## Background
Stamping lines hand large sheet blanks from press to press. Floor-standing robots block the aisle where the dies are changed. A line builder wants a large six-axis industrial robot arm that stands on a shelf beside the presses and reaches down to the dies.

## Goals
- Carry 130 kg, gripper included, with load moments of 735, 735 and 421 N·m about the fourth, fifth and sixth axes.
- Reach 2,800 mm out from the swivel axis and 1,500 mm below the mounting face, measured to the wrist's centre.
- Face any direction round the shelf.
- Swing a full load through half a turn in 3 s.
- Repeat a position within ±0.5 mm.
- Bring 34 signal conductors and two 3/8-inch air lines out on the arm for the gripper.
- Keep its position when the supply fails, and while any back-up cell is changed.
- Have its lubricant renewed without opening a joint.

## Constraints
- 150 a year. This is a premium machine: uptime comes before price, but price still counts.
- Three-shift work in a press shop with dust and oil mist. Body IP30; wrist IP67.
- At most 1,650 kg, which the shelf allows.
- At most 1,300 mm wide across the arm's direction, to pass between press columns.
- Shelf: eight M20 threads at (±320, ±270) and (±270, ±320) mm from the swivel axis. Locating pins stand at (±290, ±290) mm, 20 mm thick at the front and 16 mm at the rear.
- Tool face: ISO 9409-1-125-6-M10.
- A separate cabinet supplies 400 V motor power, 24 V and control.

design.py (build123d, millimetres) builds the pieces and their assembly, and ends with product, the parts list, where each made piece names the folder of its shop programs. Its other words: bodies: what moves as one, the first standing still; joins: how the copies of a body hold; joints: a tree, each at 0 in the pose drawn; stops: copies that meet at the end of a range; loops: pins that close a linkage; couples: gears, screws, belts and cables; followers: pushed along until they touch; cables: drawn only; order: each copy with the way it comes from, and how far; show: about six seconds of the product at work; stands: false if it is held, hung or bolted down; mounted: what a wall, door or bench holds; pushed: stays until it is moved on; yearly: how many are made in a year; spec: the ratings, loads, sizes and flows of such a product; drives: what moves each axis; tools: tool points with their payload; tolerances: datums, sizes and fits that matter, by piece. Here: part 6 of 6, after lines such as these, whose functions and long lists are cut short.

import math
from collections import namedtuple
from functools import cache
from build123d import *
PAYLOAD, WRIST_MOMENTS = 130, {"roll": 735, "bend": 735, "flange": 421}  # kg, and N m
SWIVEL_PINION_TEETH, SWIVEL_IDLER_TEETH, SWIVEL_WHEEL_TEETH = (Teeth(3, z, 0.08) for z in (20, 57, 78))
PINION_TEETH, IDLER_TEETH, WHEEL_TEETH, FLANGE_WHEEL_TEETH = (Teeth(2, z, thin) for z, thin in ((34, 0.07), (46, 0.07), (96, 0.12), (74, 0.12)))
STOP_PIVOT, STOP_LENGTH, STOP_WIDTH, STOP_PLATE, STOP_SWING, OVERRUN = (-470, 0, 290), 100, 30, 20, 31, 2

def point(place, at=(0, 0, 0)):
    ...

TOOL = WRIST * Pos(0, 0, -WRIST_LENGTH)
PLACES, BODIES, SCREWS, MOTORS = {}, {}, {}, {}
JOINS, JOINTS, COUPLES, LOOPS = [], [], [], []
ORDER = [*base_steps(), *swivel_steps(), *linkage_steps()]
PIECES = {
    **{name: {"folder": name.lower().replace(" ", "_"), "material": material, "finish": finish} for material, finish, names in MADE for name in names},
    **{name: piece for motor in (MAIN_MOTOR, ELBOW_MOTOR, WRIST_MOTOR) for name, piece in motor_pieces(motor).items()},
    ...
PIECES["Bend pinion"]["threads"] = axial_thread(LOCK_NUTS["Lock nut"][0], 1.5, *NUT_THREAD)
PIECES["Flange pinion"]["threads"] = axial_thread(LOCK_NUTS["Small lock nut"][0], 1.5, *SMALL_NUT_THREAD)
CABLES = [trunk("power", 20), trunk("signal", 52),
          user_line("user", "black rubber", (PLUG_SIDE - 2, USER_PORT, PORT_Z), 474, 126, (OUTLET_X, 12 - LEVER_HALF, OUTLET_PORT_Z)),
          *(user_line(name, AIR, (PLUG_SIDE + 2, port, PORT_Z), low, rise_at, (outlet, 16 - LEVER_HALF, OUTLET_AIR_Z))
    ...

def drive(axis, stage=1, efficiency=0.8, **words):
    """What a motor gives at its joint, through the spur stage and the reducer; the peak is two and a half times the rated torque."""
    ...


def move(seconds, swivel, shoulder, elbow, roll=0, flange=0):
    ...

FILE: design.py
product = {
    "name": "Shelf-mounted six-axis press-tending robot, 130 kg",
    "yearly": 150,
    "pieces": PIECES,
    "bodies": BODIES,
    "joins": JOINS,
    "joints": JOINTS,
    "loops": LOOPS,
    "couples": COUPLES,
    "followers": [{"joint": "stop lever", "between": ["Stop lever-1", "Swivel dog-1"], "pushed": True}],
    "stops": [{"joint": "stop lever", "at": j * STOP_SWING, "between": ["Stop lever-1", "Base-1"]} for j in (1, -1)],
    "drives": [drive("swivel", SWIVEL_WHEEL_TEETH.count / SWIVEL_PINION_TEETH.count), drive("shoulder", efficiency=0.85), drive("elbow", efficiency=0.85),
               drive("roll", WHEEL_TEETH.count / PINION_TEETH.count), drive("bend", WHEEL_TEETH.count / PINION_TEETH.count, **{"with": "roll"}),
               drive("flange", FLANGE_WHEEL_TEETH.count / PINION_TEETH.count, **{"with": "bend"})],  # the flange motor turns with the roll as well
    "tools": [{"on": "Tool flange-1", "at": point(TOOL), "payload_kg": PAYLOAD}],
    "cables": CABLES,
    "order": ORDER,
    "tolerances": {"together": [["Turret", "Swivel dog"]]},  # the reamer goes through both at assembly, so that the dog's two tight dowels go in
    "show": [move(1.2, -95, 45, 40), move(0.8, -95, 32, 32), move(0.8, -95, 62, 30, flange=40), move(2, 95, 62, 30, roll=30, flange=-150), move(0.8, 95, 32, 32, flange=-180), move(1.2, 0, 10, 8)],
    "stands": False,
    "mounted": ["Base-1"],
    "spec": {"grams": 1446000,
             "volts": 400, "ip": 30,
             "loads": [{"on": "Tool flange-1", "newtons": round(9.81 * PAYLOAD), "way": [0, 0, -1], "at": point(TOOL)},
                       *({"joint": axis, "newton_metres": moment} for axis, moment in WRIST_MOMENTS.items())],
             "mates": [["Tool flange-1", "PCD 125"]]}}
